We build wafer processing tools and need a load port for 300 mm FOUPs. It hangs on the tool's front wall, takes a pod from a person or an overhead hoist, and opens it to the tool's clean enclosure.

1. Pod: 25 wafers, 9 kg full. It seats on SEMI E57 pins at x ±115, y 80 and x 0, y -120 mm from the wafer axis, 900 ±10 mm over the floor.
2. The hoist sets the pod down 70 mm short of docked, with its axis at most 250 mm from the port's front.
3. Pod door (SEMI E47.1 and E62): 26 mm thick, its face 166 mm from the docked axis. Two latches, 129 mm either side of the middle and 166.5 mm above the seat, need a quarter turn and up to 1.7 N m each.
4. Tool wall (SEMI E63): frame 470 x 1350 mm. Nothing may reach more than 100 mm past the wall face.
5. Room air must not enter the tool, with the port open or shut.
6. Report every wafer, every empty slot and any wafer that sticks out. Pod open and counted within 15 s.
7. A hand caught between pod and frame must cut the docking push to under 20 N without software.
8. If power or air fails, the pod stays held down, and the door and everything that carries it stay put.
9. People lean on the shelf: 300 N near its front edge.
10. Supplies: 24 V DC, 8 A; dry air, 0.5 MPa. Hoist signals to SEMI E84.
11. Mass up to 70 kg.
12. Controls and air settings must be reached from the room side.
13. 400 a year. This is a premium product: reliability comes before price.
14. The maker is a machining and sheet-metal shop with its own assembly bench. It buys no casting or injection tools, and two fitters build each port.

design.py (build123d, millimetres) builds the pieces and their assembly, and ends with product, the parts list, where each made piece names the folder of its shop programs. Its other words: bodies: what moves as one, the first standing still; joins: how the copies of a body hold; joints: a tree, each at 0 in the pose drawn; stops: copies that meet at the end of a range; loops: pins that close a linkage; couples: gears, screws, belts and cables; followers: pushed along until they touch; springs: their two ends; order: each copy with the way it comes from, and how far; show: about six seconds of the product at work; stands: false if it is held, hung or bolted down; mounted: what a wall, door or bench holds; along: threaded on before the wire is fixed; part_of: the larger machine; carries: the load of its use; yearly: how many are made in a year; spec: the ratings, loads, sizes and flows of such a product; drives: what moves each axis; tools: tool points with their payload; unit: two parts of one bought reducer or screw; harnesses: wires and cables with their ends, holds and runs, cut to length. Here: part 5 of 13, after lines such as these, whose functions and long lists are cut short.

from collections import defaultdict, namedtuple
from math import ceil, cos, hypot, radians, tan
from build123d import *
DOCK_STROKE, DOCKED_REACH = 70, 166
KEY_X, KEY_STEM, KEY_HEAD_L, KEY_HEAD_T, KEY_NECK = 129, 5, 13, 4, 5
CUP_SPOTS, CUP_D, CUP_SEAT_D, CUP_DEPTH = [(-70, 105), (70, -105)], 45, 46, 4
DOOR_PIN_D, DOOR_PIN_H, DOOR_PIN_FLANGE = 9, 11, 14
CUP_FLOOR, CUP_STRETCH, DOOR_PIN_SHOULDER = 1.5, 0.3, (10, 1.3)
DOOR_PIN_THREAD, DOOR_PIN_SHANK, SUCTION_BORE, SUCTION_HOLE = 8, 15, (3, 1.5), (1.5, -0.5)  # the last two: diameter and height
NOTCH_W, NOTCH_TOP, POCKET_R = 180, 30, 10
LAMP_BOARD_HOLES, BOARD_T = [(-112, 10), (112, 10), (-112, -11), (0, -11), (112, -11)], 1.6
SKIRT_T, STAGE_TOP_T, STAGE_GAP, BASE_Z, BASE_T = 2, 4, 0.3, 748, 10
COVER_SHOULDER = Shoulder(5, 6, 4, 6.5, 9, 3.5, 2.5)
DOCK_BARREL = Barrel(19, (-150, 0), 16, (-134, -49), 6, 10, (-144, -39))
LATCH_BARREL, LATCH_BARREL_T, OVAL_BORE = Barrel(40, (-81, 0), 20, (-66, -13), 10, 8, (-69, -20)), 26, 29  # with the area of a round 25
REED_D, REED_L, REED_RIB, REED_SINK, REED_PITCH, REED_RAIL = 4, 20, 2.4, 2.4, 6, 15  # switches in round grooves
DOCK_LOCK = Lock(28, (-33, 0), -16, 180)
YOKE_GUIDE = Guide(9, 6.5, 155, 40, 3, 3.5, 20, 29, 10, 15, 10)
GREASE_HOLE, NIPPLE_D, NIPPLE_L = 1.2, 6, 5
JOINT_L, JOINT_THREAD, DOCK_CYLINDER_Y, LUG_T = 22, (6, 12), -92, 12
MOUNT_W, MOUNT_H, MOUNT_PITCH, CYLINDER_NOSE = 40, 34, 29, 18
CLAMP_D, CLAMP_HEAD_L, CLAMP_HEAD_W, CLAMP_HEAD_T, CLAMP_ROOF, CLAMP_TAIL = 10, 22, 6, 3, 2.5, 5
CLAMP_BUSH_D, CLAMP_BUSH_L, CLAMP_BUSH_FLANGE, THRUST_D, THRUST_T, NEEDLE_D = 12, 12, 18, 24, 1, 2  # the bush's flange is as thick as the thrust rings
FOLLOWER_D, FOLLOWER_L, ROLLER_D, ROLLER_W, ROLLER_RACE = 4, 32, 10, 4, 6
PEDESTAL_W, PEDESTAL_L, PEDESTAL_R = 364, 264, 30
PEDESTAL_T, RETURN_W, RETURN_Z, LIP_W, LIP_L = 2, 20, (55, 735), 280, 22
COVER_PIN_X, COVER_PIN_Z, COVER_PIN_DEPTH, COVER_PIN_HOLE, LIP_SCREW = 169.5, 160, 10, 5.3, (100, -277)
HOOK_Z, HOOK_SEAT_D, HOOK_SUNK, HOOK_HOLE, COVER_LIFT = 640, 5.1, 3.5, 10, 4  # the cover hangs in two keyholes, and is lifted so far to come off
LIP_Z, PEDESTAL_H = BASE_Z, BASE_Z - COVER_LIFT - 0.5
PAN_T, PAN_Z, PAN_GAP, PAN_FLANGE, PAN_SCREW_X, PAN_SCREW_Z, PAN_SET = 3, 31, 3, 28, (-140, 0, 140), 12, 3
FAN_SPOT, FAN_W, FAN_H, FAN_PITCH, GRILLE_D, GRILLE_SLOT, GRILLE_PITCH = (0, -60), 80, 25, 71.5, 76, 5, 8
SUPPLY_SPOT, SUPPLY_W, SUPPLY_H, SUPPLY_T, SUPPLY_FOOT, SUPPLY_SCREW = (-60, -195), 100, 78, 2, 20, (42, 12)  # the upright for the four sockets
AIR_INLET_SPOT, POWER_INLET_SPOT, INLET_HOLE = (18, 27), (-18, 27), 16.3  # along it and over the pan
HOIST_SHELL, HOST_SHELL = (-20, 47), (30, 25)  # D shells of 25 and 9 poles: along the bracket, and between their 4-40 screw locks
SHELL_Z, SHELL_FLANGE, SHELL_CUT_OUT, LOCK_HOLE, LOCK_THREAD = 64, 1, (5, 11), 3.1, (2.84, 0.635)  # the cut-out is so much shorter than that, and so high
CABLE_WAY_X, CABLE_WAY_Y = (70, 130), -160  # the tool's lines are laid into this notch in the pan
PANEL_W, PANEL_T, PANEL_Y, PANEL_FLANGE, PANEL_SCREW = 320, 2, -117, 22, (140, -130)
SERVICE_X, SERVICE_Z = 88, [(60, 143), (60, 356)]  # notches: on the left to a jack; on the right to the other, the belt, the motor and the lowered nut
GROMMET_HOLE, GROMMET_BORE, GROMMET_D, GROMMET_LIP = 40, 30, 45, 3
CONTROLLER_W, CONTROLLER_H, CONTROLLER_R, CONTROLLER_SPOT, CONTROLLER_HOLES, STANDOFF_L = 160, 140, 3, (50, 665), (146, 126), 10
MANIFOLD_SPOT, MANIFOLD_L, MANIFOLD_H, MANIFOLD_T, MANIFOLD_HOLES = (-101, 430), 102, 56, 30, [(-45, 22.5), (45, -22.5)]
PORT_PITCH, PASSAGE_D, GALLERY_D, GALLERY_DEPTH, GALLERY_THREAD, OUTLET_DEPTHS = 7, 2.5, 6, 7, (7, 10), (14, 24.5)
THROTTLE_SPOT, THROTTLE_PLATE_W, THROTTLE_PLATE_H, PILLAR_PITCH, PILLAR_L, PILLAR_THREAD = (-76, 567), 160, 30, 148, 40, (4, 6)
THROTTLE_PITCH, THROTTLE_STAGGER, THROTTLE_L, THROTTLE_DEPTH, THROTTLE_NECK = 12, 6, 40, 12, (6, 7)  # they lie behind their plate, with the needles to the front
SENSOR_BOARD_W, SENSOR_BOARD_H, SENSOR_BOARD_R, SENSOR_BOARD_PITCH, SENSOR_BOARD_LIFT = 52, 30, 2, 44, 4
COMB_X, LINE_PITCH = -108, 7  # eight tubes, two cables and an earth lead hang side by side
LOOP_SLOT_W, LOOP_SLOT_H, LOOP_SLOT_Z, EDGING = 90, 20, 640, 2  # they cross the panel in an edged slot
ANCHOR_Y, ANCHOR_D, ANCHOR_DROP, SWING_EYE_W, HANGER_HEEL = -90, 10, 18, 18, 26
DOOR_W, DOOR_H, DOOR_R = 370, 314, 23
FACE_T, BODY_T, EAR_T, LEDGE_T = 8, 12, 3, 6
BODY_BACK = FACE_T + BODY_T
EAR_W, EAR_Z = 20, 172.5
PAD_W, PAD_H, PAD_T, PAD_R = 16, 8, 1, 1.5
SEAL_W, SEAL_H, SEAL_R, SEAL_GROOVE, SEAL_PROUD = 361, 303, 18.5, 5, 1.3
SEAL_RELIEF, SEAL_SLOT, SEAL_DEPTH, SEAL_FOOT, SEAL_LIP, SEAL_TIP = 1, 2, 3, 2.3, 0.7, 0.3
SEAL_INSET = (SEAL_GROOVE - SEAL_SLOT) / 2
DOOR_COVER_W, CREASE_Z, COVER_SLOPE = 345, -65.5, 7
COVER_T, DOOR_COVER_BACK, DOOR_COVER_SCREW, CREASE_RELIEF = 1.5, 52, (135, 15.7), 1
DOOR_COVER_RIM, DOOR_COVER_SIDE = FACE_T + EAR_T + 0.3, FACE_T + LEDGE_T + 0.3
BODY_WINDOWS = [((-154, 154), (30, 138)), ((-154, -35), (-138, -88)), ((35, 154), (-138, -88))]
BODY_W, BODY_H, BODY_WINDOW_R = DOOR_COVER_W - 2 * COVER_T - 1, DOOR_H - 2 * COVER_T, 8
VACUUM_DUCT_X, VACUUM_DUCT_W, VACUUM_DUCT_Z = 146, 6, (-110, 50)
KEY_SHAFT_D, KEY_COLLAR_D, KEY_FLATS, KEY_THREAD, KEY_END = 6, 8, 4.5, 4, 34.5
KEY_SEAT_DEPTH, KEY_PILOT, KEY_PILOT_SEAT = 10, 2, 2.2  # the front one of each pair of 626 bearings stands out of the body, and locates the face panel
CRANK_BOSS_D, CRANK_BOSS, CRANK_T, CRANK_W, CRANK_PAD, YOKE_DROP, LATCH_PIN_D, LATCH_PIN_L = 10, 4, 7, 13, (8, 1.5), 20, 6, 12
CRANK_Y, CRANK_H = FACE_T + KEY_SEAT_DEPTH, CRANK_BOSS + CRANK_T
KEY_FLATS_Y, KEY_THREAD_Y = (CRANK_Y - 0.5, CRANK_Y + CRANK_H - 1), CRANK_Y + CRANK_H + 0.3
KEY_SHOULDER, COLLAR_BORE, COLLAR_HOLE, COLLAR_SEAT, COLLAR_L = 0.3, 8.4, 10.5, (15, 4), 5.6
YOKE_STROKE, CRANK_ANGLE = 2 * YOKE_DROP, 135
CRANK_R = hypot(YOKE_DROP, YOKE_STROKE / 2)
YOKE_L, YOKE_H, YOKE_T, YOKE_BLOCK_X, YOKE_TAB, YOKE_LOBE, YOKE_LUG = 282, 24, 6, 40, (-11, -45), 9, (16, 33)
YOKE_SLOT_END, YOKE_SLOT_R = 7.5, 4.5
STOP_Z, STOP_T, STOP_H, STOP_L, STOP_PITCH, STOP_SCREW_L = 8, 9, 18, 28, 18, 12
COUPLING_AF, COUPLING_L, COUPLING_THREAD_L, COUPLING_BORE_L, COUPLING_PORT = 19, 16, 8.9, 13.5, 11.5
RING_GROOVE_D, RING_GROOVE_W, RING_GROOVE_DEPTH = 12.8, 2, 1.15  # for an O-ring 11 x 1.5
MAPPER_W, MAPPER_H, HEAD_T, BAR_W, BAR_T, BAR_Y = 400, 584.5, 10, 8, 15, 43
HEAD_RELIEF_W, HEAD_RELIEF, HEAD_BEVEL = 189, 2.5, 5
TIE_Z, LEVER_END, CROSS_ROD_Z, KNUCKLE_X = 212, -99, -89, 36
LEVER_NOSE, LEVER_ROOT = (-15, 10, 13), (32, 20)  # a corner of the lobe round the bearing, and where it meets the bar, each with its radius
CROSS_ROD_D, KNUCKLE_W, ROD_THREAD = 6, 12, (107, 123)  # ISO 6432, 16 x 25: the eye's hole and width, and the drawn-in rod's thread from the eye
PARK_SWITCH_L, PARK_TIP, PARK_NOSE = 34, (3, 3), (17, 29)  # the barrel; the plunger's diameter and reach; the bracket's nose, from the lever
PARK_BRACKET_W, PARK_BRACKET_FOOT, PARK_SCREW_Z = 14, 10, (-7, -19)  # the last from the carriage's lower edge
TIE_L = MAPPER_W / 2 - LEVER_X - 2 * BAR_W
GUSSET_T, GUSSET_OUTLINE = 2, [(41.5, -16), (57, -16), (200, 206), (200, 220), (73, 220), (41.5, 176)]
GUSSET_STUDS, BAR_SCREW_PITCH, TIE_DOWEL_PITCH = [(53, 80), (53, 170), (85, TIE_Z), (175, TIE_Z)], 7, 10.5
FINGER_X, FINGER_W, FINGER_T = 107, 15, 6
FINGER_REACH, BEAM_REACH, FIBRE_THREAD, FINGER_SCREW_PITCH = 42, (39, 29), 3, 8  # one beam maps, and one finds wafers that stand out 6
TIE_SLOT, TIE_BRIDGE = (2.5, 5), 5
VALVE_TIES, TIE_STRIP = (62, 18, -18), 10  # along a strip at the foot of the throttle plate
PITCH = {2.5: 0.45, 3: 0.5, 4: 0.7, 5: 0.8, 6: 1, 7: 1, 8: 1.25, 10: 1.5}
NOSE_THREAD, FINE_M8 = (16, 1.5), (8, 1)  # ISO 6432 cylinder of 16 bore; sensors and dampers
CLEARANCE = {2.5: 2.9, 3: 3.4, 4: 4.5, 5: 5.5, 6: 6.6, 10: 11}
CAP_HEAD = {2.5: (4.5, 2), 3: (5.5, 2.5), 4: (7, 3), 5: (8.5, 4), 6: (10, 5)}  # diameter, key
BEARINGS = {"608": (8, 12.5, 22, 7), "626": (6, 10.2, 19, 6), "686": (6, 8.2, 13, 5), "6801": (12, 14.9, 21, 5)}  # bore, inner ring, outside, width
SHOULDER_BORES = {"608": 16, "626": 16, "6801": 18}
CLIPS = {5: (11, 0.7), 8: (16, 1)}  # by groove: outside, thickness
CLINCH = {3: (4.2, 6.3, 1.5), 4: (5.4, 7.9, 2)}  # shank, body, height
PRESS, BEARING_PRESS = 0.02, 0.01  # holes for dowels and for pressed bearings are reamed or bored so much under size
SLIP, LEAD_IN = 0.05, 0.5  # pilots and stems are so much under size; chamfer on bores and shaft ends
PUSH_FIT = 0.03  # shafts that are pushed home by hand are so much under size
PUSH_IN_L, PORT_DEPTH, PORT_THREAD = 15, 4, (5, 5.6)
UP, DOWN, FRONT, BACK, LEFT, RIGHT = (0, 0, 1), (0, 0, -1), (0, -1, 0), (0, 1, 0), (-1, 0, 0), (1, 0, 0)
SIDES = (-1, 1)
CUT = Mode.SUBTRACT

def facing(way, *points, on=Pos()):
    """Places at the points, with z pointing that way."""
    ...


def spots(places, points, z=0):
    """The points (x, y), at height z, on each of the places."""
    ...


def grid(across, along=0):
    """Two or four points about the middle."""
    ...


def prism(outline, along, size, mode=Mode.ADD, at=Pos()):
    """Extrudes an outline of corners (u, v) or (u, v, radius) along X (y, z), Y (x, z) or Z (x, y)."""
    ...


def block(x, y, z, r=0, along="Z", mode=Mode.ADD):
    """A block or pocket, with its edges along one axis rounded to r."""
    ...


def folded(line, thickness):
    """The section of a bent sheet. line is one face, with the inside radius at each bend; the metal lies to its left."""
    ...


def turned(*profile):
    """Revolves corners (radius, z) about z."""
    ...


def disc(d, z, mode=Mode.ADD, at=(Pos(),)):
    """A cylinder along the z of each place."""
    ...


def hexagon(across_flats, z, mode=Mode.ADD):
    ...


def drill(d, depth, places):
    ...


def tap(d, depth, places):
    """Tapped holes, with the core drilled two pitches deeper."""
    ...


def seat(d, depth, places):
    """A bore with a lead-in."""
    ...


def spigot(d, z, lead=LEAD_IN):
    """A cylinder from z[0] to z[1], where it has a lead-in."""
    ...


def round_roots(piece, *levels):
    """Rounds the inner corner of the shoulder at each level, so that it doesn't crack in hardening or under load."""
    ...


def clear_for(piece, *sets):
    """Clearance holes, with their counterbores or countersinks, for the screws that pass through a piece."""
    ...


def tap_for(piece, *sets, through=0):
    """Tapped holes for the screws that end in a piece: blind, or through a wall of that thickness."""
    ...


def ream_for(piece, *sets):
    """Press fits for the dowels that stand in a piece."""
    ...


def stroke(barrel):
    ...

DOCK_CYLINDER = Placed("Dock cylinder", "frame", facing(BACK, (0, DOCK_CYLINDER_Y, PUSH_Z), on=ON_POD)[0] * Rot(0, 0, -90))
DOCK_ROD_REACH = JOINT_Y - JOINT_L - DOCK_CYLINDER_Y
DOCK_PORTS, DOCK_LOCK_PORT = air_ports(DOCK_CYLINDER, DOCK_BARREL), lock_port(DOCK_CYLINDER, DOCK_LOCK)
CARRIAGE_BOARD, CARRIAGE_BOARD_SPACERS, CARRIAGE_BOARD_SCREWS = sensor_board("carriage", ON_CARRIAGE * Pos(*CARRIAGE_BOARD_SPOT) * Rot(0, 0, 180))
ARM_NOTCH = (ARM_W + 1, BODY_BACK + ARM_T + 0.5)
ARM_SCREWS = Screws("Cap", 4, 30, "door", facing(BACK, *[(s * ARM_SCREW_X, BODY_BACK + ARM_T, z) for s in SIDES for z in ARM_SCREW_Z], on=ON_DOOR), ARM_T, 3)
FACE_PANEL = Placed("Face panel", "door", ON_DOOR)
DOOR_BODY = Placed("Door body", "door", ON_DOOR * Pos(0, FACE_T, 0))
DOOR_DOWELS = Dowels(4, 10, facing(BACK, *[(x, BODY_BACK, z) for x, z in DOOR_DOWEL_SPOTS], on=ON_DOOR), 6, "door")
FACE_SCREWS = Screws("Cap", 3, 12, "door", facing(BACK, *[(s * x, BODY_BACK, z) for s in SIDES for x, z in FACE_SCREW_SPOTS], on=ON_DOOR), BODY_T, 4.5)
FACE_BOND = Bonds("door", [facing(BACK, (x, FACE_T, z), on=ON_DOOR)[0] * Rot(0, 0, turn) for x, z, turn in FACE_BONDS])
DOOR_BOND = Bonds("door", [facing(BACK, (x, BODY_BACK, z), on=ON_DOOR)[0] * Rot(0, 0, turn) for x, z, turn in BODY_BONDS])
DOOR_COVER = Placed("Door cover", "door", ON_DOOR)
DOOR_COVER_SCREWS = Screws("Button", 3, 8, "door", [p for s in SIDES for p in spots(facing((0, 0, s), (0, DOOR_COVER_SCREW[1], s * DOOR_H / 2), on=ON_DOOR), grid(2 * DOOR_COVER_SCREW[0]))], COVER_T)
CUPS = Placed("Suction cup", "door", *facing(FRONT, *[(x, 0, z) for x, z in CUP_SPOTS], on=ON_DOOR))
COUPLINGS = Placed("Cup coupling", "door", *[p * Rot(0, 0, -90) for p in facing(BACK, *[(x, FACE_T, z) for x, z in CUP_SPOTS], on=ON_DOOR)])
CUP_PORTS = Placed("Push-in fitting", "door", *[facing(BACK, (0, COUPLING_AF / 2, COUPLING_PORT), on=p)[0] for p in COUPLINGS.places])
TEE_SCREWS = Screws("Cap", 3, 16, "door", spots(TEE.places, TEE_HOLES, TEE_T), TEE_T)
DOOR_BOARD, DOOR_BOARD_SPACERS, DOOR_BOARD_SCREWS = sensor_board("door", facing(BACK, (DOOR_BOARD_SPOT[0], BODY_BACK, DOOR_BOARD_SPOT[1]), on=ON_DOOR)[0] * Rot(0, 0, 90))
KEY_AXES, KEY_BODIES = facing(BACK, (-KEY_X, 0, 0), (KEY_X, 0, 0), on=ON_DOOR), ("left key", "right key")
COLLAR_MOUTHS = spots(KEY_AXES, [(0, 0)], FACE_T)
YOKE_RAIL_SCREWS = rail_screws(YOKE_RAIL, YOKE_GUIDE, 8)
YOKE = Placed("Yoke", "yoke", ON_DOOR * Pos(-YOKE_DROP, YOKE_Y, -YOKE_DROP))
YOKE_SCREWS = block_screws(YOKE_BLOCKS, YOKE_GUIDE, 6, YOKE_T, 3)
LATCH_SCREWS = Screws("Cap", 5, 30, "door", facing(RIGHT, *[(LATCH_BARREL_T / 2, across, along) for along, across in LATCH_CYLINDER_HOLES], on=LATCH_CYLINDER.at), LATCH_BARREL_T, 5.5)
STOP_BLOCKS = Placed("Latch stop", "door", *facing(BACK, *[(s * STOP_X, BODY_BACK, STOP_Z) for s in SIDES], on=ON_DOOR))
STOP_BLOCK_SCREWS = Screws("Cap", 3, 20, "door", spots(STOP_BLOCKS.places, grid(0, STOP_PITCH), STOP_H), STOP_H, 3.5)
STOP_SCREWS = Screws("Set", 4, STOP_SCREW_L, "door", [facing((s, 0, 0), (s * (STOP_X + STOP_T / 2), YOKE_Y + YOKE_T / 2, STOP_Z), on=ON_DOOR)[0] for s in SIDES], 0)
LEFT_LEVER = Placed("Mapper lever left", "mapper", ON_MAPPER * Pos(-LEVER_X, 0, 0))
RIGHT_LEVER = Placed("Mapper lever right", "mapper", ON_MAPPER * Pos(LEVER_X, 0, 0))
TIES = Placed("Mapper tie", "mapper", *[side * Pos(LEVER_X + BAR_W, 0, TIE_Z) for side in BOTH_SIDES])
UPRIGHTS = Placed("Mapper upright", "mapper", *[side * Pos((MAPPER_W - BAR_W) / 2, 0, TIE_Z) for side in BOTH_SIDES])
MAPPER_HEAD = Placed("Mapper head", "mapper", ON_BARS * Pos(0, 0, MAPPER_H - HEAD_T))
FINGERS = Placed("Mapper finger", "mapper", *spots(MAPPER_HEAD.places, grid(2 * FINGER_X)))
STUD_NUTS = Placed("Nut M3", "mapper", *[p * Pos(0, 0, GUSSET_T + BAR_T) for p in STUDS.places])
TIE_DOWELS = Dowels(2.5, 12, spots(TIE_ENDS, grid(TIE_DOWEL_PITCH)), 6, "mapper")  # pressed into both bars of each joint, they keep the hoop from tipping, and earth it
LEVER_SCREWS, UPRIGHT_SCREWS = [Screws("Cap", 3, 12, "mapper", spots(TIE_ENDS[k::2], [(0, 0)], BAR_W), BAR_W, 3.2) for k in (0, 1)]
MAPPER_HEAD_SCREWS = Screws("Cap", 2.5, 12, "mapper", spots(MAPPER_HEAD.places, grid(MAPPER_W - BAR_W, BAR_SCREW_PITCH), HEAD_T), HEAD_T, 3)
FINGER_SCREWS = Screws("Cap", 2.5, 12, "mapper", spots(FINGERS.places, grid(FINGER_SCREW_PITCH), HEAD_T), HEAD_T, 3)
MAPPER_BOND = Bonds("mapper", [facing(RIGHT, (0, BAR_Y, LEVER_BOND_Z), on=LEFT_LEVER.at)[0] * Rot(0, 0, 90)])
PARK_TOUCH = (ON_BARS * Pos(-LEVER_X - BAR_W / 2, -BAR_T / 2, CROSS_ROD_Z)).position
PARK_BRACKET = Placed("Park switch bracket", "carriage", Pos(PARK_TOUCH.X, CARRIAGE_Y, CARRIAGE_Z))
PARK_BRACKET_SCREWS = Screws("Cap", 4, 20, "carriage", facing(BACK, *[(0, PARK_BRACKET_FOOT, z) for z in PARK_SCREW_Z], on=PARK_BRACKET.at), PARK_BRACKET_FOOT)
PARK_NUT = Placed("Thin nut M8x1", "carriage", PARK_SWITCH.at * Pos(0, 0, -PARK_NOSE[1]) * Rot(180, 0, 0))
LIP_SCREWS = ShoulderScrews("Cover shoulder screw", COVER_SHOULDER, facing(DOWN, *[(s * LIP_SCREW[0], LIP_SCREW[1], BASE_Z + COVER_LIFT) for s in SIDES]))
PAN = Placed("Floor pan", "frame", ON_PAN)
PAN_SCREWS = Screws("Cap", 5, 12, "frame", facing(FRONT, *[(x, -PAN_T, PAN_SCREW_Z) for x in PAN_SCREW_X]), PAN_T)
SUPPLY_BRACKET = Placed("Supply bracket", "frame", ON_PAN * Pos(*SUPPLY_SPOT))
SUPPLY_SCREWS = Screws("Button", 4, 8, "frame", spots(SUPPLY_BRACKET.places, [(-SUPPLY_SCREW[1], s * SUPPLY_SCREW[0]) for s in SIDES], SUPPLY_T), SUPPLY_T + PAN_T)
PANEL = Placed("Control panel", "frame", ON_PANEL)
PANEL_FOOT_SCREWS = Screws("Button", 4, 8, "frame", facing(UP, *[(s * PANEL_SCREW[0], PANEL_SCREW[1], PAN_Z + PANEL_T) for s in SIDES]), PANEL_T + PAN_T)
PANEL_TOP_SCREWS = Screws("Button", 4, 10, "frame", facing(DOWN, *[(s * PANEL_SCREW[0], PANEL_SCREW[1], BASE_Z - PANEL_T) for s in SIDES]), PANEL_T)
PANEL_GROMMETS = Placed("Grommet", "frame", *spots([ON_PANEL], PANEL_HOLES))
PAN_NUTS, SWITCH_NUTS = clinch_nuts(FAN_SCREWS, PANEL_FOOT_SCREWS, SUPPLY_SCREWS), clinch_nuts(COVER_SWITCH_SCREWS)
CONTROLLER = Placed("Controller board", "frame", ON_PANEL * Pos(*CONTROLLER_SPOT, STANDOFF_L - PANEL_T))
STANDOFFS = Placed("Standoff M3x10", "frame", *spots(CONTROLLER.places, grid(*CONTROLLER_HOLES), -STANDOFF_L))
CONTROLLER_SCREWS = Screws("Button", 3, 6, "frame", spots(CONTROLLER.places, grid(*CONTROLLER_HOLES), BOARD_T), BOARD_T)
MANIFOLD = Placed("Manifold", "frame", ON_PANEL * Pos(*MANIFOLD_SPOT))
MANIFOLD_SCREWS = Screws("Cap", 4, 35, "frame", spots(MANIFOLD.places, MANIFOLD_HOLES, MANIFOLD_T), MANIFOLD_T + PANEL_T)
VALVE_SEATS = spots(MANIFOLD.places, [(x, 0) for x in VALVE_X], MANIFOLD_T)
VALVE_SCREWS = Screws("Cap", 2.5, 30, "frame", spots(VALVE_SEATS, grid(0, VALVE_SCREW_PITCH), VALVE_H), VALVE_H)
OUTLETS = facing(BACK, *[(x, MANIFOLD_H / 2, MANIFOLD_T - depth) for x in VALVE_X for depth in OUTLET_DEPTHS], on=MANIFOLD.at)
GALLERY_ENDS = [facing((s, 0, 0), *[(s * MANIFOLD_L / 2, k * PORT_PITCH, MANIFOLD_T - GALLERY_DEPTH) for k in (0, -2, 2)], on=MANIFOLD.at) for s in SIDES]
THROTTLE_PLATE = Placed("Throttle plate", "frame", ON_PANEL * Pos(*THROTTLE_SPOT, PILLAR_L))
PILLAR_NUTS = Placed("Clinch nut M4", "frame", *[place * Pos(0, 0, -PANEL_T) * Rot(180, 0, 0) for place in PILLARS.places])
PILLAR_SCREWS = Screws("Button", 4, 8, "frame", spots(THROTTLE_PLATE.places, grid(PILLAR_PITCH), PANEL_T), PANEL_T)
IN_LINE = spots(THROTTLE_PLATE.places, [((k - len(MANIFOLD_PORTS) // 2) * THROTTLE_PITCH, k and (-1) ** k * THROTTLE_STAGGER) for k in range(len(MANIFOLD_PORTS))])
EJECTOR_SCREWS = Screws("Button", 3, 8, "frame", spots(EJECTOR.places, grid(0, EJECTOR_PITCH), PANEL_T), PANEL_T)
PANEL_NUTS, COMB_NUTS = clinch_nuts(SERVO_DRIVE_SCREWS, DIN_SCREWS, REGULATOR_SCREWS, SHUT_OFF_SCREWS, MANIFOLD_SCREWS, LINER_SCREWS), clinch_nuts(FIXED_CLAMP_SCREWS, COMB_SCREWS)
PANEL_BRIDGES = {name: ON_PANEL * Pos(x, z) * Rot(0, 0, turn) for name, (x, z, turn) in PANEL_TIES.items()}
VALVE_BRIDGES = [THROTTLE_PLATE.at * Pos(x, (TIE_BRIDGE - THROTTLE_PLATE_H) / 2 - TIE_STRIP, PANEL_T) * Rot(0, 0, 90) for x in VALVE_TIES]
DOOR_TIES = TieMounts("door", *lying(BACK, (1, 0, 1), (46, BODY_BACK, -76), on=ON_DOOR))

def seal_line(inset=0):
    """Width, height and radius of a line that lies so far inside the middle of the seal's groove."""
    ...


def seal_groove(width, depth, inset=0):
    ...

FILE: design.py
def make_face_panel():
    """The face that the pod's door lies on (SEMI E62)."""
    with BuildPart() as panel:
        block(DOOR_W, (0, FACE_T), DOOR_H, DOOR_R, "Y")
        seal_groove(SEAL_GROOVE, SEAL_RELIEF)
        seal_groove(SEAL_SLOT, SEAL_DEPTH, SEAL_INSET)
        drill(CUP_SEAT_D, CUP_DEPTH, FACE_PANEL.local(CUPS.places))
        drill(DOOR_PIN_THREAD, FACE_T, FACE_PANEL.local(CUPS.places))
        drill(COLLAR_HOLE, FACE_T, FACE_PANEL.local(COLLAR_MOUTHS))
        drill(*COLLAR_SEAT, FACE_PANEL.local(COLLAR_MOUTHS))
        drill(BEARINGS["626"][2] + SLIP, KEY_PILOT_SEAT, FACE_PANEL.local(COLLAR_MOUTHS))
        tap_for(FACE_PANEL, FACE_SCREWS, FACE_BOND.screws)
    return panel.part


def make_face_seal():
    """Its foot is squeezed into the slot. The thin lip leans outward, and the pod's door lays it into the groove with about 20 N."""
    x, rise = SEAL_FOOT / 2, SEAL_RELIEF + SEAL_PROUD
    tip = x - SEAL_LIP + rise + SEAL_TIP
    lip = [(x - SEAL_LIP, SEAL_RELIEF), (tip - SEAL_TIP, -SEAL_PROUD), (tip, -SEAL_PROUD), (tip, SEAL_RELIEF + x - tip), (x, SEAL_RELIEF)]
    width, height, radius = seal_line(SEAL_INSET)
    with BuildPart() as seal:
        with BuildSketch(Plane.XZ, mode=Mode.PRIVATE) as ring:
            RectangleRounded(width, height, radius)
        with BuildSketch(Pos(width / 2, 0, 0)):
            Polygon((-x, SEAL_DEPTH), (-x, SEAL_RELIEF), *lip, (x, SEAL_DEPTH), align=None)
        sweep(path=ring.sketch.wire())
    return seal.part


def door_ears():
    """Corners (x, z) of the door body's upper edge, with its two ears."""
    x, z = DOOR_W / 2, DOOR_H / 2
    return [(x, EAR_Z, 1), (x - EAR_W, EAR_Z, 1), (x - EAR_W, z, 3), (EAR_W - x, z, 3), (EAR_W - x, EAR_Z, 1), (-x, EAR_Z, 1)]

def make_door_body():
    ears = door_ears()
    with BuildPart() as body:
        prism(ears + [(-u, -v, r) for u, v, r in ears], "Y", (0, EAR_T))
        block(DOOR_W, (0, LEDGE_T), BODY_H)
        block(BODY_W, (0, BODY_T), BODY_H)
        for across, up in BODY_WINDOWS:
            block(across, (0, BODY_T), up, BODY_WINDOW_R, "Y", CUT)
        block((VACUUM_DUCT_X - VACUUM_DUCT_W / 2, VACUUM_DUCT_X + VACUUM_DUCT_W / 2), (0, VACUUM_DUCT_W), VACUUM_DUCT_Z, mode=CUT)
        disc(SHOULDER_BORES["626"], (FACE_T, BODY_BACK), CUT, DOOR_BODY.local(KEY_AXES))
        seat(BEARINGS["626"][2] - BEARING_PRESS, KEY_SEAT_DEPTH, spots(facing(FRONT, (0, 0, 0)), grid(2 * KEY_X)))
        ream_for(DOOR_BODY, DOOR_DOWELS)
        clear_for(DOOR_BODY, FACE_SCREWS)
        tap_for(DOOR_BODY, ARM_SCREWS, LATCH_SCREWS, through=BODY_T)
        tap_for(DOOR_BODY, YOKE_RAIL_SCREWS, TEE_SCREWS, DOOR_BOARD_SCREWS, STOP_BLOCK_SCREWS, DOOR_COVER_SCREWS, DOOR_BOND.screws, DOOR_TIES.screws)
    return body.part


def make_ear_pad():
    with BuildPart() as pad:
        block(PAD_W, PAD_H, (0, PAD_T), PAD_R)
    return pad.part


def make_door_cover():
    """It slopes above its crease, and so stands nearly upright when the door is open."""
    x, z, back, bend = DOOR_COVER_W / 2, DOOR_H / 2, DOOR_COVER_BACK, 2 * COVER_T
    top, slope_l = back - (z - CREASE_Z) * tan(radians(COVER_SLOPE)), (z - CREASE_Z) / cos(radians(COVER_SLOPE))
    crease = Pos(0, back, CREASE_Z)
    with BuildPart() as cover:
        for s in SIDES:
            side = folded([(s * x, -back), (s * x, 0, COVER_T), (s * (x - 2 * bend), 0)][::s], COVER_T)
            prism(side, "Z", (bend - z - CREASE_Z, -COVER_T / 2), at=crease)
            prism(side, "Z", (COVER_T / 3, slope_l - bend), at=crease * Rot(COVER_SLOPE, 0, 0))
        block(DOOR_W, (-back, DOOR_COVER_SIDE), DOOR_H, mode=CUT)
        rim = DOOR_COVER_RIM
        prism(folded([(rim, -z), (back, -z, COVER_T), (back, CREASE_Z, COVER_T), (top, z, COVER_T), (rim, z)], COVER_T), "X", 2 * (x - bend))
        block(ARM_NOTCH[0], (0, ARM_NOTCH[1]), (-z, COVER_T - z), mode=CUT)
        for s in SIDES:
            block((s * (x - bend - CREASE_RELIEF), s * DOOR_W), (0, back + 1), (CREASE_Z - COVER_T / 2, CREASE_Z + COVER_T / 2), mode=CUT)
        clear_for(DOOR_COVER, DOOR_COVER_SCREWS)
    return cover.part


def make_suction_cup():
    bore, rim, floor = (DOOR_PIN_SHOULDER[0] - CUP_STRETCH) / 2, CUP_D / 2, CUP_FLOOR - CUP_DEPTH
    with BuildPart() as cup:
        turned((bore, -CUP_DEPTH), (rim - 6, -CUP_DEPTH), (rim, 0.5), (rim, 1), (rim - 0.8, 1), (rim - 6.5, floor), (bore, floor))
    return cup.part


def make_locating_pin():
    """SEMI E62 registration pin. Its shoulder seats on the panel, its flange nips the cup, and the vacuum is drawn through its bore."""
    flange = DOOR_PIN_SHOULDER[1] - CUP_DEPTH
    with BuildPart() as pin:
        disc(DOOR_PIN_D, (flange, DOOR_PIN_H))
        fillet(pin.edges().sort_by(Axis.Z)[-1], 3)
        disc(DOOR_PIN_FLANGE, (flange, flange + 1.2))
        disc(DOOR_PIN_SHOULDER[0], (-CUP_DEPTH, flange))
        disc(DOOR_PIN_THREAD, (-DOOR_PIN_SHANK, flange))
        chamfer(pin.edges().sort_by(Axis.Z)[0], 0.8)
        disc(SUCTION_BORE[0], (-DOOR_PIN_SHANK, SUCTION_BORE[1]), CUT)
        disc(SUCTION_HOLE[0], DOOR_PIN_D, CUT, facing(RIGHT, (0, 0, SUCTION_HOLE[1])))
    return pin.part


def make_cup_coupling():
    with BuildPart() as coupling:
        hexagon(COUPLING_AF, (0, COUPLING_L))
        with BuildSketch():
            Circle((RING_GROOVE_D + RING_GROOVE_W) / 2)
            Circle((RING_GROOVE_D - RING_GROOVE_W) / 2, mode=CUT)
        extrude(amount=RING_GROOVE_DEPTH, mode=CUT)
        disc(DOOR_PIN_THREAD, (0, COUPLING_THREAD_L), CUT)
        disc(DOOR_PIN_THREAD - PITCH[DOOR_PIN_THREAD], (0, COUPLING_BORE_L), CUT)
        tap(*PORT_THREAD, COUPLINGS.local(CUP_PORTS.places[:1]))
    return coupling.part


def make_dust_collar():
    with BuildPart() as collar:
        spigot(COLLAR_HOLE + 2 * PRESS, (COLLAR_L, 0), 0.2)
        disc(COLLAR_SEAT[0] - 0.5, (FACE_T - COLLAR_SEAT[1], COLLAR_L))
        seat(COLLAR_BORE, COLLAR_L, [Pos(0, 0, COLLAR_L)])
    return collar.part


def make_latch_key():
    """SEMI E62 key. Two flats drive it, and a nut clamps the crank and both inner rings to its collar."""
    head, collar = (-KEY_NECK - KEY_HEAD_T, -KEY_NECK), FACE_T - KEY_PILOT
    with BuildPart() as key:
        disc(KEY_HEAD_L, head)
        chamfer(key.edges().sort_by(Axis.Z)[0], 1)
        disc(KEY_STEM - SLIP, (-KEY_NECK, KEY_SHOULDER))
        disc(KEY_COLLAR_D, (KEY_SHOULDER, collar))
        round_roots(key, -KEY_NECK, KEY_SHOULDER)
        disc(KEY_SHAFT_D - PUSH_FIT, (collar, KEY_FLATS_Y[1]))
        spigot(KEY_THREAD, (KEY_FLATS_Y[1], KEY_END))
        for s in SIDES:
            block((s * KEY_STEM / 2, s * KEY_HEAD_L), 2 * KEY_HEAD_L, (head[0], -KEY_NECK / 2), mode=CUT)
            block((s * (KEY_FLATS - PUSH_FIT) / 2, s * KEY_SHAFT_D), KEY_SHAFT_D, KEY_FLATS_Y, mode=CUT)
    return key.part


def crank_hole():
    """The section that fits the key's flats."""
    with BuildSketch() as section:
        Circle(KEY_SHAFT_D / 2)
        Rectangle(KEY_FLATS, 2 * KEY_SHAFT_D, -CRANK_ANGLE, mode=Mode.INTERSECT)
    return section.sketch


def make_key_crank():
    with BuildPart() as crank:
        with BuildSketch(Plane.XY.offset(CRANK_BOSS)):
            SlotCenterPoint((CRANK_R / 2, 0), (CRANK_R, 0), CRANK_W)
        extrude(amount=CRANK_T)
        disc(CRANK_BOSS_D, (0, CRANK_BOSS))
        disc(CRANK_PAD[0], (0, CRANK_PAD[1]), at=[Pos(CRANK_R, 0, CRANK_H)])
        disc(LATCH_PIN_D - PRESS, (0, 2 * CRANK_H), CUT, [Pos(CRANK_R, 0)])
        extrude(crank_hole(), CRANK_H, mode=CUT)
    return crank.part


def yoke_slots():
    """Across and up, for the slots that the cranks' rollers run in."""
    width = BEARINGS["686"][2] + SLIP
    return [((s * KEY_X - width / 2, s * KEY_X + width / 2), (-YOKE_LOBE - YOKE_SLOT_END, YOKE_SLOT_END)) for s in SIDES]


def make_yoke():
    """A Scotch yoke: its leverage is least at the ends of the turn, where a stiff latch stalls"""
    x, z, (tab, drop), edge, (lug, top) = YOKE_L / 2, YOKE_H / 2, YOKE_TAB, 8, YOKE_LUG
    inner, low = 2 * KEY_X - x, -z - YOKE_LOBE
    half = [(inner - YOKE_LOBE, -z, 5), (inner, low, 5), (x, low, 5), (x, z, 5), (lug / 2, z, 3), (lug / 2, top, 1)]
    clevis = [(tab - 2 * edge, -z, 5), (tab - edge, drop - edge, 5), (tab + edge, drop - edge, 5), (tab + 2 * edge, -z, 5)]
    with BuildPart() as yoke:
        prism(clevis + half + [(-u, *rest) for u, *rest in half[::-1]], "Y", (0, YOKE_T))
        for across, up in yoke_slots():
            block(across, (0, YOKE_T), up, YOKE_SLOT_R, "Y", CUT)
        drill(LATCH_PIN_D - PRESS, YOKE_T, facing(FRONT, (tab, 0, drop)))
        clear_for(YOKE, YOKE_SCREWS)
    return yoke.part


def make_latch_stop():
    with BuildPart() as stop:
        block(STOP_T, STOP_L, (0, STOP_H))
        disc(STOP_SCREWS.d, STOP_T, CUT, facing(RIGHT, (0, 0, YOKE_GUIDE.height + YOKE_T / 2)))
        clear_for(STOP_BLOCKS, STOP_BLOCK_SCREWS)
    return stop.part


# ---------------------------------------------------------------- Mapper


def ream_for_tie(bar):
    """Press fits through a bar, for the dowels that stand in a tie's end."""
    drill(TIE_DOWELS.d - PRESS, BAR_W, bar.local(TIE_DOWELS.mouths))


def make_mapper_lever_right():
    front, back, top = BAR_Y - BAR_T / 2, BAR_Y + BAR_T / 2, TIE_Z + BAR_W / 2
    _, _, outside, width = BEARINGS["6801"]
    lobe = [(front, *LEVER_ROOT), LEVER_NOSE]
    with BuildPart() as lever:
        prism([(back, top), (front, top), *lobe, *[(y, -z, r) for y, z, r in lobe[::-1]], (front, LEVER_END, 5), (back, LEVER_END, 5)], "X", (0, BAR_W))
        seat(outside - BEARING_PRESS, width, facing(LEFT, (0, 0, 0)))
        drill(SHOULDER_BORES["6801"], BAR_W, facing(LEFT, (0, 0, 0)))
        seat(CROSS_ROD_D, BAR_W, facing(LEFT, (0, BAR_Y, CROSS_ROD_Z)))
        drill(CLEARANCE[3], BAR_T, RIGHT_LEVER.local(STUD_NUTS.places))
        ream_for_tie(RIGHT_LEVER)
        clear_for(RIGHT_LEVER, LEVER_SCREWS)
    return lever.part


def make_mapper_lever_left():
    with BuildPart() as lever:
        mirror(make_mapper_lever_right(), Plane.YZ)
        tap_for(LEFT_LEVER, MAPPER_BOND.screws, through=BAR_W)
    return lever.part


def make_mapper_tie():
    with BuildPart() as tie:
        block((0, TIE_L), BAR_T, BAR_W)
        drill(CLEARANCE[3], BAR_T, TIES.local(STUD_NUTS.places))
        drill(TIE_DOWELS.d - PRESS, TIE_DOWELS.depth + 1, TIES.local(TIE_DOWELS.faces))  # with room for the reamer's lead
        tap_for(TIES, LEVER_SCREWS, UPRIGHT_SCREWS)
    return tie.part


def make_mapper_upright():
    with BuildPart() as upright:
        block(BAR_W, BAR_T, (-BAR_W / 2, MAPPER_H - HEAD_T - TIE_Z))
        ream_for_tie(UPRIGHTS)
        clear_for(UPRIGHTS, UPRIGHT_SCREWS)
        tap_for(UPRIGHTS, MAPPER_HEAD_SCREWS)
    return upright.part


def make_mapper_head():
    back, floor = BAR_T / 2, HEAD_T - HEAD_RELIEF
    with BuildPart() as head:
        block(MAPPER_W, BAR_T, (0, HEAD_T))
        prism([(-back, HEAD_T), (-back, floor), (back - HEAD_BEVEL, floor), (back, floor - HEAD_BEVEL), (back, HEAD_T)], "X", HEAD_RELIEF_W, CUT)
        clear_for(MAPPER_HEAD, MAPPER_HEAD_SCREWS, FINGER_SCREWS)
    return head.part


def make_mapper_finger():
    with BuildPart() as finger:
        block(FINGER_W, (-FINGER_REACH, BAR_T / 2), (-FINGER_T, 0))
        disc(FIBRE_THREAD, FINGER_W, CUT, facing(RIGHT, *[(0, -y, -FINGER_T / 2) for y in BEAM_REACH]))
        tap_for(FINGERS, FINGER_SCREWS, through=FINGER_T)
    return finger.part


def make_mapper_gusset():
    with BuildPart() as gusset:
        prism([(x, z, 1) for x, z in GUSSET_OUTLINE], "Y", GUSSET_T)
        disc(3, GUSSET_T, CUT, facing(FRONT, *[(x, 0, z) for x, z in GUSSET_STUDS]))
    return gusset.part


def make_park_switch_bracket():
    """Reaches from the left hanger's heel into the slot, and holds the switch before the foot of the mapper's lever"""
    _, y, z = PARK_TOUCH - PARK_BRACKET.at.position
    (back, front), foot, edge = [y - reach for reach in PARK_NOSE], PARK_BRACKET_FOOT, PARK_BRACKET_W / 2
    nose = [(front, z + 2 * edge, 5.5), (front, z - edge, 1), (back, z - edge, 1), (back, z + 3 * edge, 3)]
    with BuildPart() as bracket:
        prism([(0, -1), (0, -HANGER_HEEL - edge, 3), *nose, (foot, -HANGER_HEEL, 5.5), (foot, -1)], "X", PARK_BRACKET_W)
        drill(FINE_M8[0], back - front, PARK_BRACKET.local(PARK_NUT.places))
        clear_for(PARK_BRACKET, PARK_BRACKET_SCREWS)
    return bracket.part


# ---------------------------------------------------------------- Pedestal and controls


def cover_slots():
    """The slot and the keyhole of a return flange, about the line of its pin and its hook."""
    hung = HOOK_Z - (COVER_PIN_HOLE - COVER_SHOULDER.d) / 2
    with BuildSketch() as slots:
        with Locations(*[(0, z - COVER_LIFT / 2) for z in (COVER_PIN_Z, hung)]):
            SlotCenterToCenter(COVER_LIFT, COVER_PIN_HOLE, rotation=90)
        with Locations((0, HOOK_Z - COVER_LIFT)):
            RectangleRounded(HOOK_HOLE, HOOK_HOLE, HOOK_HOLE / 2 - 1)
    return slots.sketch


def make_pedestal_cover():
    """Its return flanges hang behind the heads of two shoulder screws, over two pins; two more screws hold its lip under the stage."""
    x, front, inside, bend = PEDESTAL_W / 2, -PEDESTAL_L, PEDESTAL_T - PEDESTAL_L, 2 * PEDESTAL_T
    half = [(x, front, PEDESTAL_R - PEDESTAL_T), (x, 0, PEDESTAL_T), (x - RETURN_W, 0)]
    with BuildPart() as cover:
        prism(folded([(-u, *rest) for u, *rest in half[::-1]] + half, PEDESTAL_T), "Z", (0, PEDESTAL_H))
        for z in ((0, RETURN_Z[0]), (RETURN_Z[1], LIP_Z)):
            block(PEDESTAL_W, (-bend, 0), z, mode=CUT)
        prism(folded([(inside, LIP_Z - 10), (inside, LIP_Z, PEDESTAL_T), (front - LIP_L, LIP_Z)], PEDESTAL_T), "X", LIP_W)
        for s in SIDES:
            extrude(Pos(s * COVER_PIN_X, 0) * (Plane.XZ * cover_slots()), PEDESTAL_T, dir=FRONT, mode=CUT)
        disc(COVER_PIN_HOLE, (0, COVER_SHOULDER.length), CUT, LIP_SCREWS.places)
    return cover.part


def clinch_holes(piece, thickness, d, nuts):
    drill(CLINCH[d][0], thickness, piece.local(nuts.places))


def make_floor_pan():
    x, front, corner = PEDESTAL_W / 2 - PAN_GAP, PAN_GAP - PEDESTAL_L, PEDESTAL_R - PAN_GAP
    with BuildPart() as pan:
        prism(folded([(0, -PAN_FLANGE), (0, 0, PAN_T), (front, 0)], PAN_T), "X", 2 * x)
        prism([(-x, 0), (-x, front, corner), (x, front, corner), (x, 0)], "Z", (-PAN_FLANGE, 0), Mode.INTERSECT)
        with BuildSketch(), Locations(FAN_SPOT):  # the fan's finger guard
            for k in range(-4, 5):
                with Locations((0, k * GRILLE_PITCH)):
                    SlotOverall(round((GRILLE_D**2 - (2 * k * GRILLE_PITCH) ** 2) ** 0.5), GRILLE_SLOT)
        extrude(amount=-PAN_T, mode=CUT)
        block(CABLE_WAY_X, (front - 2 * POCKET_R, CABLE_WAY_Y), (-PAN_T, 0), POCKET_R, mode=CUT)
        with BuildSketch(Plane.XZ), Locations(*[(across, PAN_SCREW_Z - PAN_Z) for across in PAN_SCREW_X]):  # the pan is let down to free the panel
            SlotCenterToCenter(PAN_SET, CLEARANCE[PAN_SCREWS.d], rotation=90)
        extrude(amount=PAN_T, mode=CUT)
        clinch_holes(PAN, PAN_T, 4, PAN_NUTS)
        clinch_holes(PAN, PAN_T, 3, SWITCH_NUTS)
    return pan.part


def supply_cut_outs():
    """Along the bracket and over the pan: the inlets' holes, and the D shells', with open slots for their screw locks."""
    with BuildSketch() as cut_outs:
        with Locations(AIR_INLET_SPOT, POWER_INLET_SPOT):
            Circle(INLET_HOLE / 2)
        for along, pitch in (HOIST_SHELL, HOST_SHELL):
            with Locations((along, SHELL_Z)):
                RectangleRounded(pitch - SHELL_CUT_OUT[0], SHELL_CUT_OUT[1], 1.5)
                SlotCenterToCenter(pitch, LOCK_HOLE)
    return cut_outs.sketch


def make_supply_bracket():
    """Its sockets face across the pedestal, with 200 free for their plugs and bends"""
    with BuildPart() as bracket:
        prism(folded([(-SUPPLY_FOOT, 0), (SUPPLY_T, 0, SUPPLY_T), (SUPPLY_T, SUPPLY_H)], SUPPLY_T), "Y", SUPPLY_W)
        extrude(Plane.YZ * supply_cut_outs(), SUPPLY_T, dir=RIGHT, mode=CUT)
        clear_for(SUPPLY_BRACKET, SUPPLY_SCREWS)
    return bracket.part


def loop_slot(grow=0):
    with BuildSketch() as slot:
        SlotOverall(LOOP_SLOT_W + 2 * grow, LOOP_SLOT_H + 2 * grow)
    return slot.sketch


def tie_slots(places):
    with BuildSketch(*places) as slots:
        SlotOverall(TIE_SLOT[1], TIE_SLOT[0], rotation=90)
    extrude(slots.sketch, PANEL_T, dir=DOWN, mode=CUT)


def make_control_panel():
    """Parts the drive room from the controls, and props the stage. The drive is serviced through its notches, and it comes out forward."""
    with BuildPart() as panel:
        prism(folded([(PAN_Z, PANEL_FLANGE), (PAN_Z, -PANEL_T, PANEL_T), (BASE_Z, -PANEL_T, PANEL_T), (BASE_Z, PANEL_FLANGE)], PANEL_T), "X", PANEL_W)
        for s, z in zip(SIDES, SERVICE_Z):
            block((s * SERVICE_X, s * PANEL_W), z, (-PANEL_T, 0), POCKET_R, mode=CUT)
        drill(GROMMET_HOLE, PANEL_T, PANEL.local(PANEL_GROMMETS.places))
        for nuts in (PANEL_NUTS, PILLAR_NUTS):
            clinch_holes(PANEL, PANEL_T, 4, nuts)
        clinch_holes(PANEL, PANEL_T, 3, COMB_NUTS)
        disc(CLINCH[3][0], (0, PANEL_T), CUT, PANEL.local(STANDOFFS.places))
        extrude(Pos(COMB_X, LOOP_SLOT_Z) * loop_slot(), -PANEL_T, mode=CUT)
        tie_slots(spots(PANEL.local(PANEL_BRIDGES.values()), grid(TIE_BRIDGE + TIE_SLOT[0])))
        clear_for(PANEL, PANEL_FOOT_SCREWS, PANEL_TOP_SCREWS)
    return panel.part


def make_throttle_plate():
    with BuildPart() as plate:
        block(THROTTLE_PLATE_W, (-THROTTLE_PLATE_H / 2 - TIE_STRIP, THROTTLE_PLATE_H / 2), (0, PANEL_T), 3)
        tie_slots(spots(THROTTLE_PLATE.local(VALVE_BRIDGES), grid(TIE_BRIDGE + TIE_SLOT[0])[1:]))
        disc(CLEARANCE[THROTTLE_NECK[0]], (0, PANEL_T), CUT, THROTTLE_PLATE.local(IN_LINE[1:]))
        clear_for(THROTTLE_PLATE, PILLAR_SCREWS, EJECTOR_SCREWS)
    return plate.part

def make_controller_board():
    with BuildPart() as board:
        block(CONTROLLER_W, CONTROLLER_H, (0, BOARD_T), CONTROLLER_R)
        drill(3.2, BOARD_T, CONTROLLER.local(CONTROLLER_SCREWS.faces))
    return board.part


def make_sensor_board():
    with BuildPart() as board:
        block(SENSOR_BOARD_W, SENSOR_BOARD_H, (0, BOARD_T), SENSOR_BOARD_R)
        drill(3.2, BOARD_T, CARRIAGE_BOARD.local(CARRIAGE_BOARD_SCREWS.faces))
    return board.part


def ports(places, reach):
    """M5 air ports, each with a passage that reaches so far in."""
    drill(5, PORT_DEPTH + 1.2, places)
    drill(PASSAGE_D, reach, places)


def manifold_passages():
    """Diameter, depth and mouths of the drillings from each valve to the three galleries and to its two outlets."""
    seats = MANIFOLD.local(VALVE_SEATS)
    yield PASSAGE_D, GALLERY_DEPTH, spots(seats, [(0, k * PORT_PITCH) for k in (-2, 0, 2)])
    for row, (y, depth) in enumerate(zip((PORT_PITCH, -PORT_PITCH), OUTLET_DEPTHS)):
        yield PASSAGE_D, depth + 2, spots(seats, [(0, y)])
        yield PASSAGE_D + 0.5, MANIFOLD_H / 2 - y + 2, MANIFOLD.local(OUTLETS[row::2])


def make_manifold():
    """Supply runs along the middle gallery and exhaust along the outer two; the outlets are on top."""
    with BuildPart() as manifold:
        block(MANIFOLD_L, MANIFOLD_H, (0, MANIFOLD_T))
        drill(GALLERY_D, MANIFOLD_L, MANIFOLD.local(GALLERY_ENDS[0]))
        tap(*GALLERY_THREAD, MANIFOLD.local(GALLERY_ENDS[0] + GALLERY_ENDS[1]))
        tap(*PORT_THREAD, MANIFOLD.local(OUTLETS))
        for passage in manifold_passages():
            drill(*passage)
        tap_for(MANIFOLD, VALVE_SCREWS)
        clear_for(MANIFOLD, MANIFOLD_SCREWS)
    return manifold.part


# ---------------------------------------------------------------- Standard parts


def make_ring(bore, outside, height):
    with BuildPart() as ring:
        disc(outside, (0, height))
        disc(bore, (0, height), CUT)
    return ring.part


def make_screw(head, d, length):
    tip = 0.12 * d
    shank = [(0, -length), (d / 2 - tip, -length), (d / 2, tip - length)]
    with BuildPart() as screw:
        if head == "Cap":
            r, key = CAP_HEAD[d][0] / 2, CAP_HEAD[d][1]
            turned(*shank, (d / 2, 0), (r, 0), (r, 0.9 * d), (r - 0.1 * d, d), (0, d))
            hexagon(key, (0.45 * d, d), CUT)
        elif head == "Button":
            turned(*shank, (d / 2, 0), (0.95 * d, 0), (0.95 * d, 0.08 * d), (0.86 * d, 0.22 * d), (0.4 * d, 0.55 * d), (0, 0.55 * d))
            hexagon(d / 2 + 0.5, (0.2 * d, d), CUT)
        elif head == "Hexagon":
            turned(*shank, (d / 2, 0), (0, 0))
            hexagon(1.6 * d, (0, 0.64 * d))
        elif head == "Countersunk":
            turned(*shank, (d / 2, -0.62 * d), (1.12 * d, 0), (0, 0))
            hexagon(d / 2 + 0.5, (-0.44 * d, 0), CUT)
        else:
            turned(*shank, (d / 2, 0), (0, 0))
            hexagon(d / 2, (-0.39 * min(length, 2 * d), 0), CUT)
    return screw.part


def make_shoulder_screw(size):
    top = size.length + size.head_h
    with BuildPart() as screw:
        spigot(size.thread, (0, -size.reach))
        disc(size.d, (0, size.length))
        spigot(size.head_d, (size.length, top))
        hexagon(size.key, (top - size.key, top), CUT)
    return screw.part


def make_pillar(d, across_flats, length, stub):
    """A hexagon with a stud at its foot and a thread in its top."""
    with BuildPart() as pillar:
        hexagon(across_flats, (0, length))
        spigot(d, (0, -stub))
        disc(d, (pillar_floor(d, length), length), CUT)
    return pillar.part


def pillar_floor(d, length):
    return max(length - 2 * d, 1)


def make_clamp_bush():
    with BuildPart() as bush:
        disc(CLAMP_BUSH_FLANGE, (0, THRUST_T))
        disc(CLAMP_BUSH_D + PRESS, (0, CLAMP_BUSH_L))
        disc(CLAMP_D, (0, CLAMP_BUSH_L), CUT)
    return bush.part


def make_cam_roller_outer():
    with BuildPart() as ring:
        with Locations((0, 0, ROLLER_W / 2)):
            Sphere(ROLLER_D / 2)
        block(2 * ROLLER_D, 2 * ROLLER_D, (0, ROLLER_W), mode=Mode.INTERSECT)
        disc(ROLLER_RACE + 0.1, (0, ROLLER_W), CUT)
    return ring.part


def make_nut(d, across_flats, height):
    with BuildPart() as nut:
        hexagon(across_flats, (0, height))
        disc(d, (0, height), CUT)
    return nut.part


def make_clinch_nut(d):
    shank, body, height = CLINCH[d]
    with BuildPart() as nut:
        turned((d / 2, -0.9), (shank / 2, -0.9), (shank / 2, 0), (body / 2, 0), (body / 2, height), (d / 2, height))
    return nut.part


def make_dowel(d, length):
    with BuildPart() as dowel:
        disc(d, (0, length))
        chamfer(dowel.edges().filter_by(GeomType.CIRCLE), d / 10)
    return dowel.part


def make_clip(groove):
    outside, thickness = CLIPS[groove]
    with BuildPart() as clip:
        add(make_ring(groove, outside, thickness))
        block((0, outside), 0.84 * groove, (0, thickness), mode=CUT)
    return clip.part


def make_inner_ring(size):
    bore, middle, _, width = BEARINGS[size]
    return make_ring(bore, middle, width)


def make_outer_ring(size):
    _, middle, outside, width = BEARINGS[size]
    return make_ring(middle + 0.1, outside, width)


def make_o_ring(bore, cord):
    with BuildPart() as ring:
        Torus((bore + cord) / 2, cord / 2)
    return ring.part


# ---------------------------------------------------------------- Bought units


def rail_section(guide, play=0):
    x, h = guide.w / 2 + play, guide.h
    half = [(x, 0), (x, 0.58 * h), (x - 0.12 * h, 0.7 * h), (x, 0.82 * h), (x, h + play)]
    return half + [(-u, v) for u, v in half[::-1]]


def make_rail(guide, rails, screws):
    with BuildPart() as rail:
        prism(rail_section(guide), "Y", guide.length)
        clear_for(rails, screws)
    return rail.part


def make_guide_block(guide, blocks, screws, nipple=0):
    """It is greased through one end cap: by a nipple of that length, or through a plain hole."""
    grease = facing(BACK, (0, guide.block_l / 2 + nipple, (guide.h + guide.height) / 2))
    with BuildPart() as runner:
        block(guide.block_w, 0.72 * guide.block_l, (0.35 * guide.h, guide.height))
        block(guide.block_w - 1, guide.block_l, (0.35 * guide.h, guide.height - 0.5))  # end caps with wipers
        prism(rail_section(guide, 0.04), "Y", guide.block_l, CUT)
        if nipple:
            disc(NIPPLE_D, (-nipple, 0), at=grease)
        drill(GREASE_HOLE, nipple + 4, grease)
        tap_for(blocks, screws, through=screws.tap_depth)
    return runner.part


def barrel_room(cylinder, barrel, fittings, nose=0):
    """A cylinder's bore, rod guide and two ports."""
    disc(barrel.bore, barrel.room, CUT)
    disc(barrel.rod + 2, (barrel.ports[0] - 2, barrel.ports[1] + 2), CUT)
    disc(barrel.rod + 0.06, (barrel.room[0], barrel.ends[1] + nose), CUT)
    ports(cylinder.local(fittings.places), barrel.w / 2)


def round_barrel(barrel, nose):
    """An ISO 6432 tube, rolled into the grooves of its end caps, and its threaded nose."""
    disc(barrel.w, barrel.ends)
    with Locations(*[(0, 0, z + 4 * s) for s, z in zip(SIDES, barrel.room)]):
        Torus(barrel.w / 2 + 0.6, 1.2, mode=CUT)
    disc(NOSE_THREAD[0], (barrel.ends[1], barrel.ends[1] + nose))


def rod_lock(cylinder, barrel, lock, fitting):
    """The lock's case and its port; its spring, piston and jaws aren't drawn"""
    block(lock.w, lock.w, lock.ends, 5)
    disc(barrel.rod + 0.06, lock.ends, CUT)
    ports(cylinder.local(fitting.places), 2 * PORT_DEPTH)


def reed_grooves(cylinder, switches):
    places = cylinder.local(switches.places)
    disc(REED_D + PRESS, 8 * REED_L, CUT, places)
    with Locations(*places):
        Box(REED_D, REED_RIB + 0.1, 8 * REED_L, align=(Align.MIN, Align.CENTER, Align.CENTER), mode=CUT)


def piston_and_rod(barrel, out, end):
    """The piston stands so far out along its stroke."""
    start = barrel.room[0] + out
    disc(barrel.bore - 0.1, (start, start + barrel.piston))
    disc(barrel.rod, (start, end))


def oval(play, z, mode=Mode.ADD):
    """The section of the flat cylinder's bore, less a play."""
    with BuildSketch(Plane.XY.offset(z[0])) as section:
        SlotOverall(OVAL_BORE - play, LATCH_BARREL.bore - play, rotation=90)
    extrude(section.sketch, z[1] - z[0], mode=mode)


def make_cylinder_switch():
    with BuildPart() as switch:
        disc(REED_D, REED_L)
        block((0, REED_SINK + 0.4), REED_RIB, REED_L)
        drill(1.5, 1.5, facing(RIGHT, (REED_SINK + 0.4, 0, 3 - REED_L / 2)))  # socket of its clamping screw
    return switch.part


def make_dock_cylinder():
    with BuildPart() as barrel:
        round_barrel(DOCK_BARREL, CYLINDER_NOSE)
        rod_lock(DOCK_CYLINDER, DOCK_BARREL, DOCK_LOCK, DOCK_LOCK_PORT)
        barrel_room(DOCK_CYLINDER, DOCK_BARREL, DOCK_PORTS, CYLINDER_NOSE)
    return barrel.part


def make_dock_cylinder_rod():
    with BuildPart() as rod:
        piston_and_rod(DOCK_BARREL, (stroke(DOCK_BARREL) - DOCK_STROKE) / 2, DOCK_ROD_REACH + 8)
    return rod.part


def make_floating_joint():
    """Its two ends shift and tilt a little against each other, and are drawn as one"""
    with BuildPart() as joint:
        turned((0, -10), (3, -10), (3, 0), (8, 0), (8, 14), (5.5, 14), (5.5, JOINT_L), (0, JOINT_L))
        disc(6, (JOINT_L - 9, JOINT_L), CUT)
    return joint.part
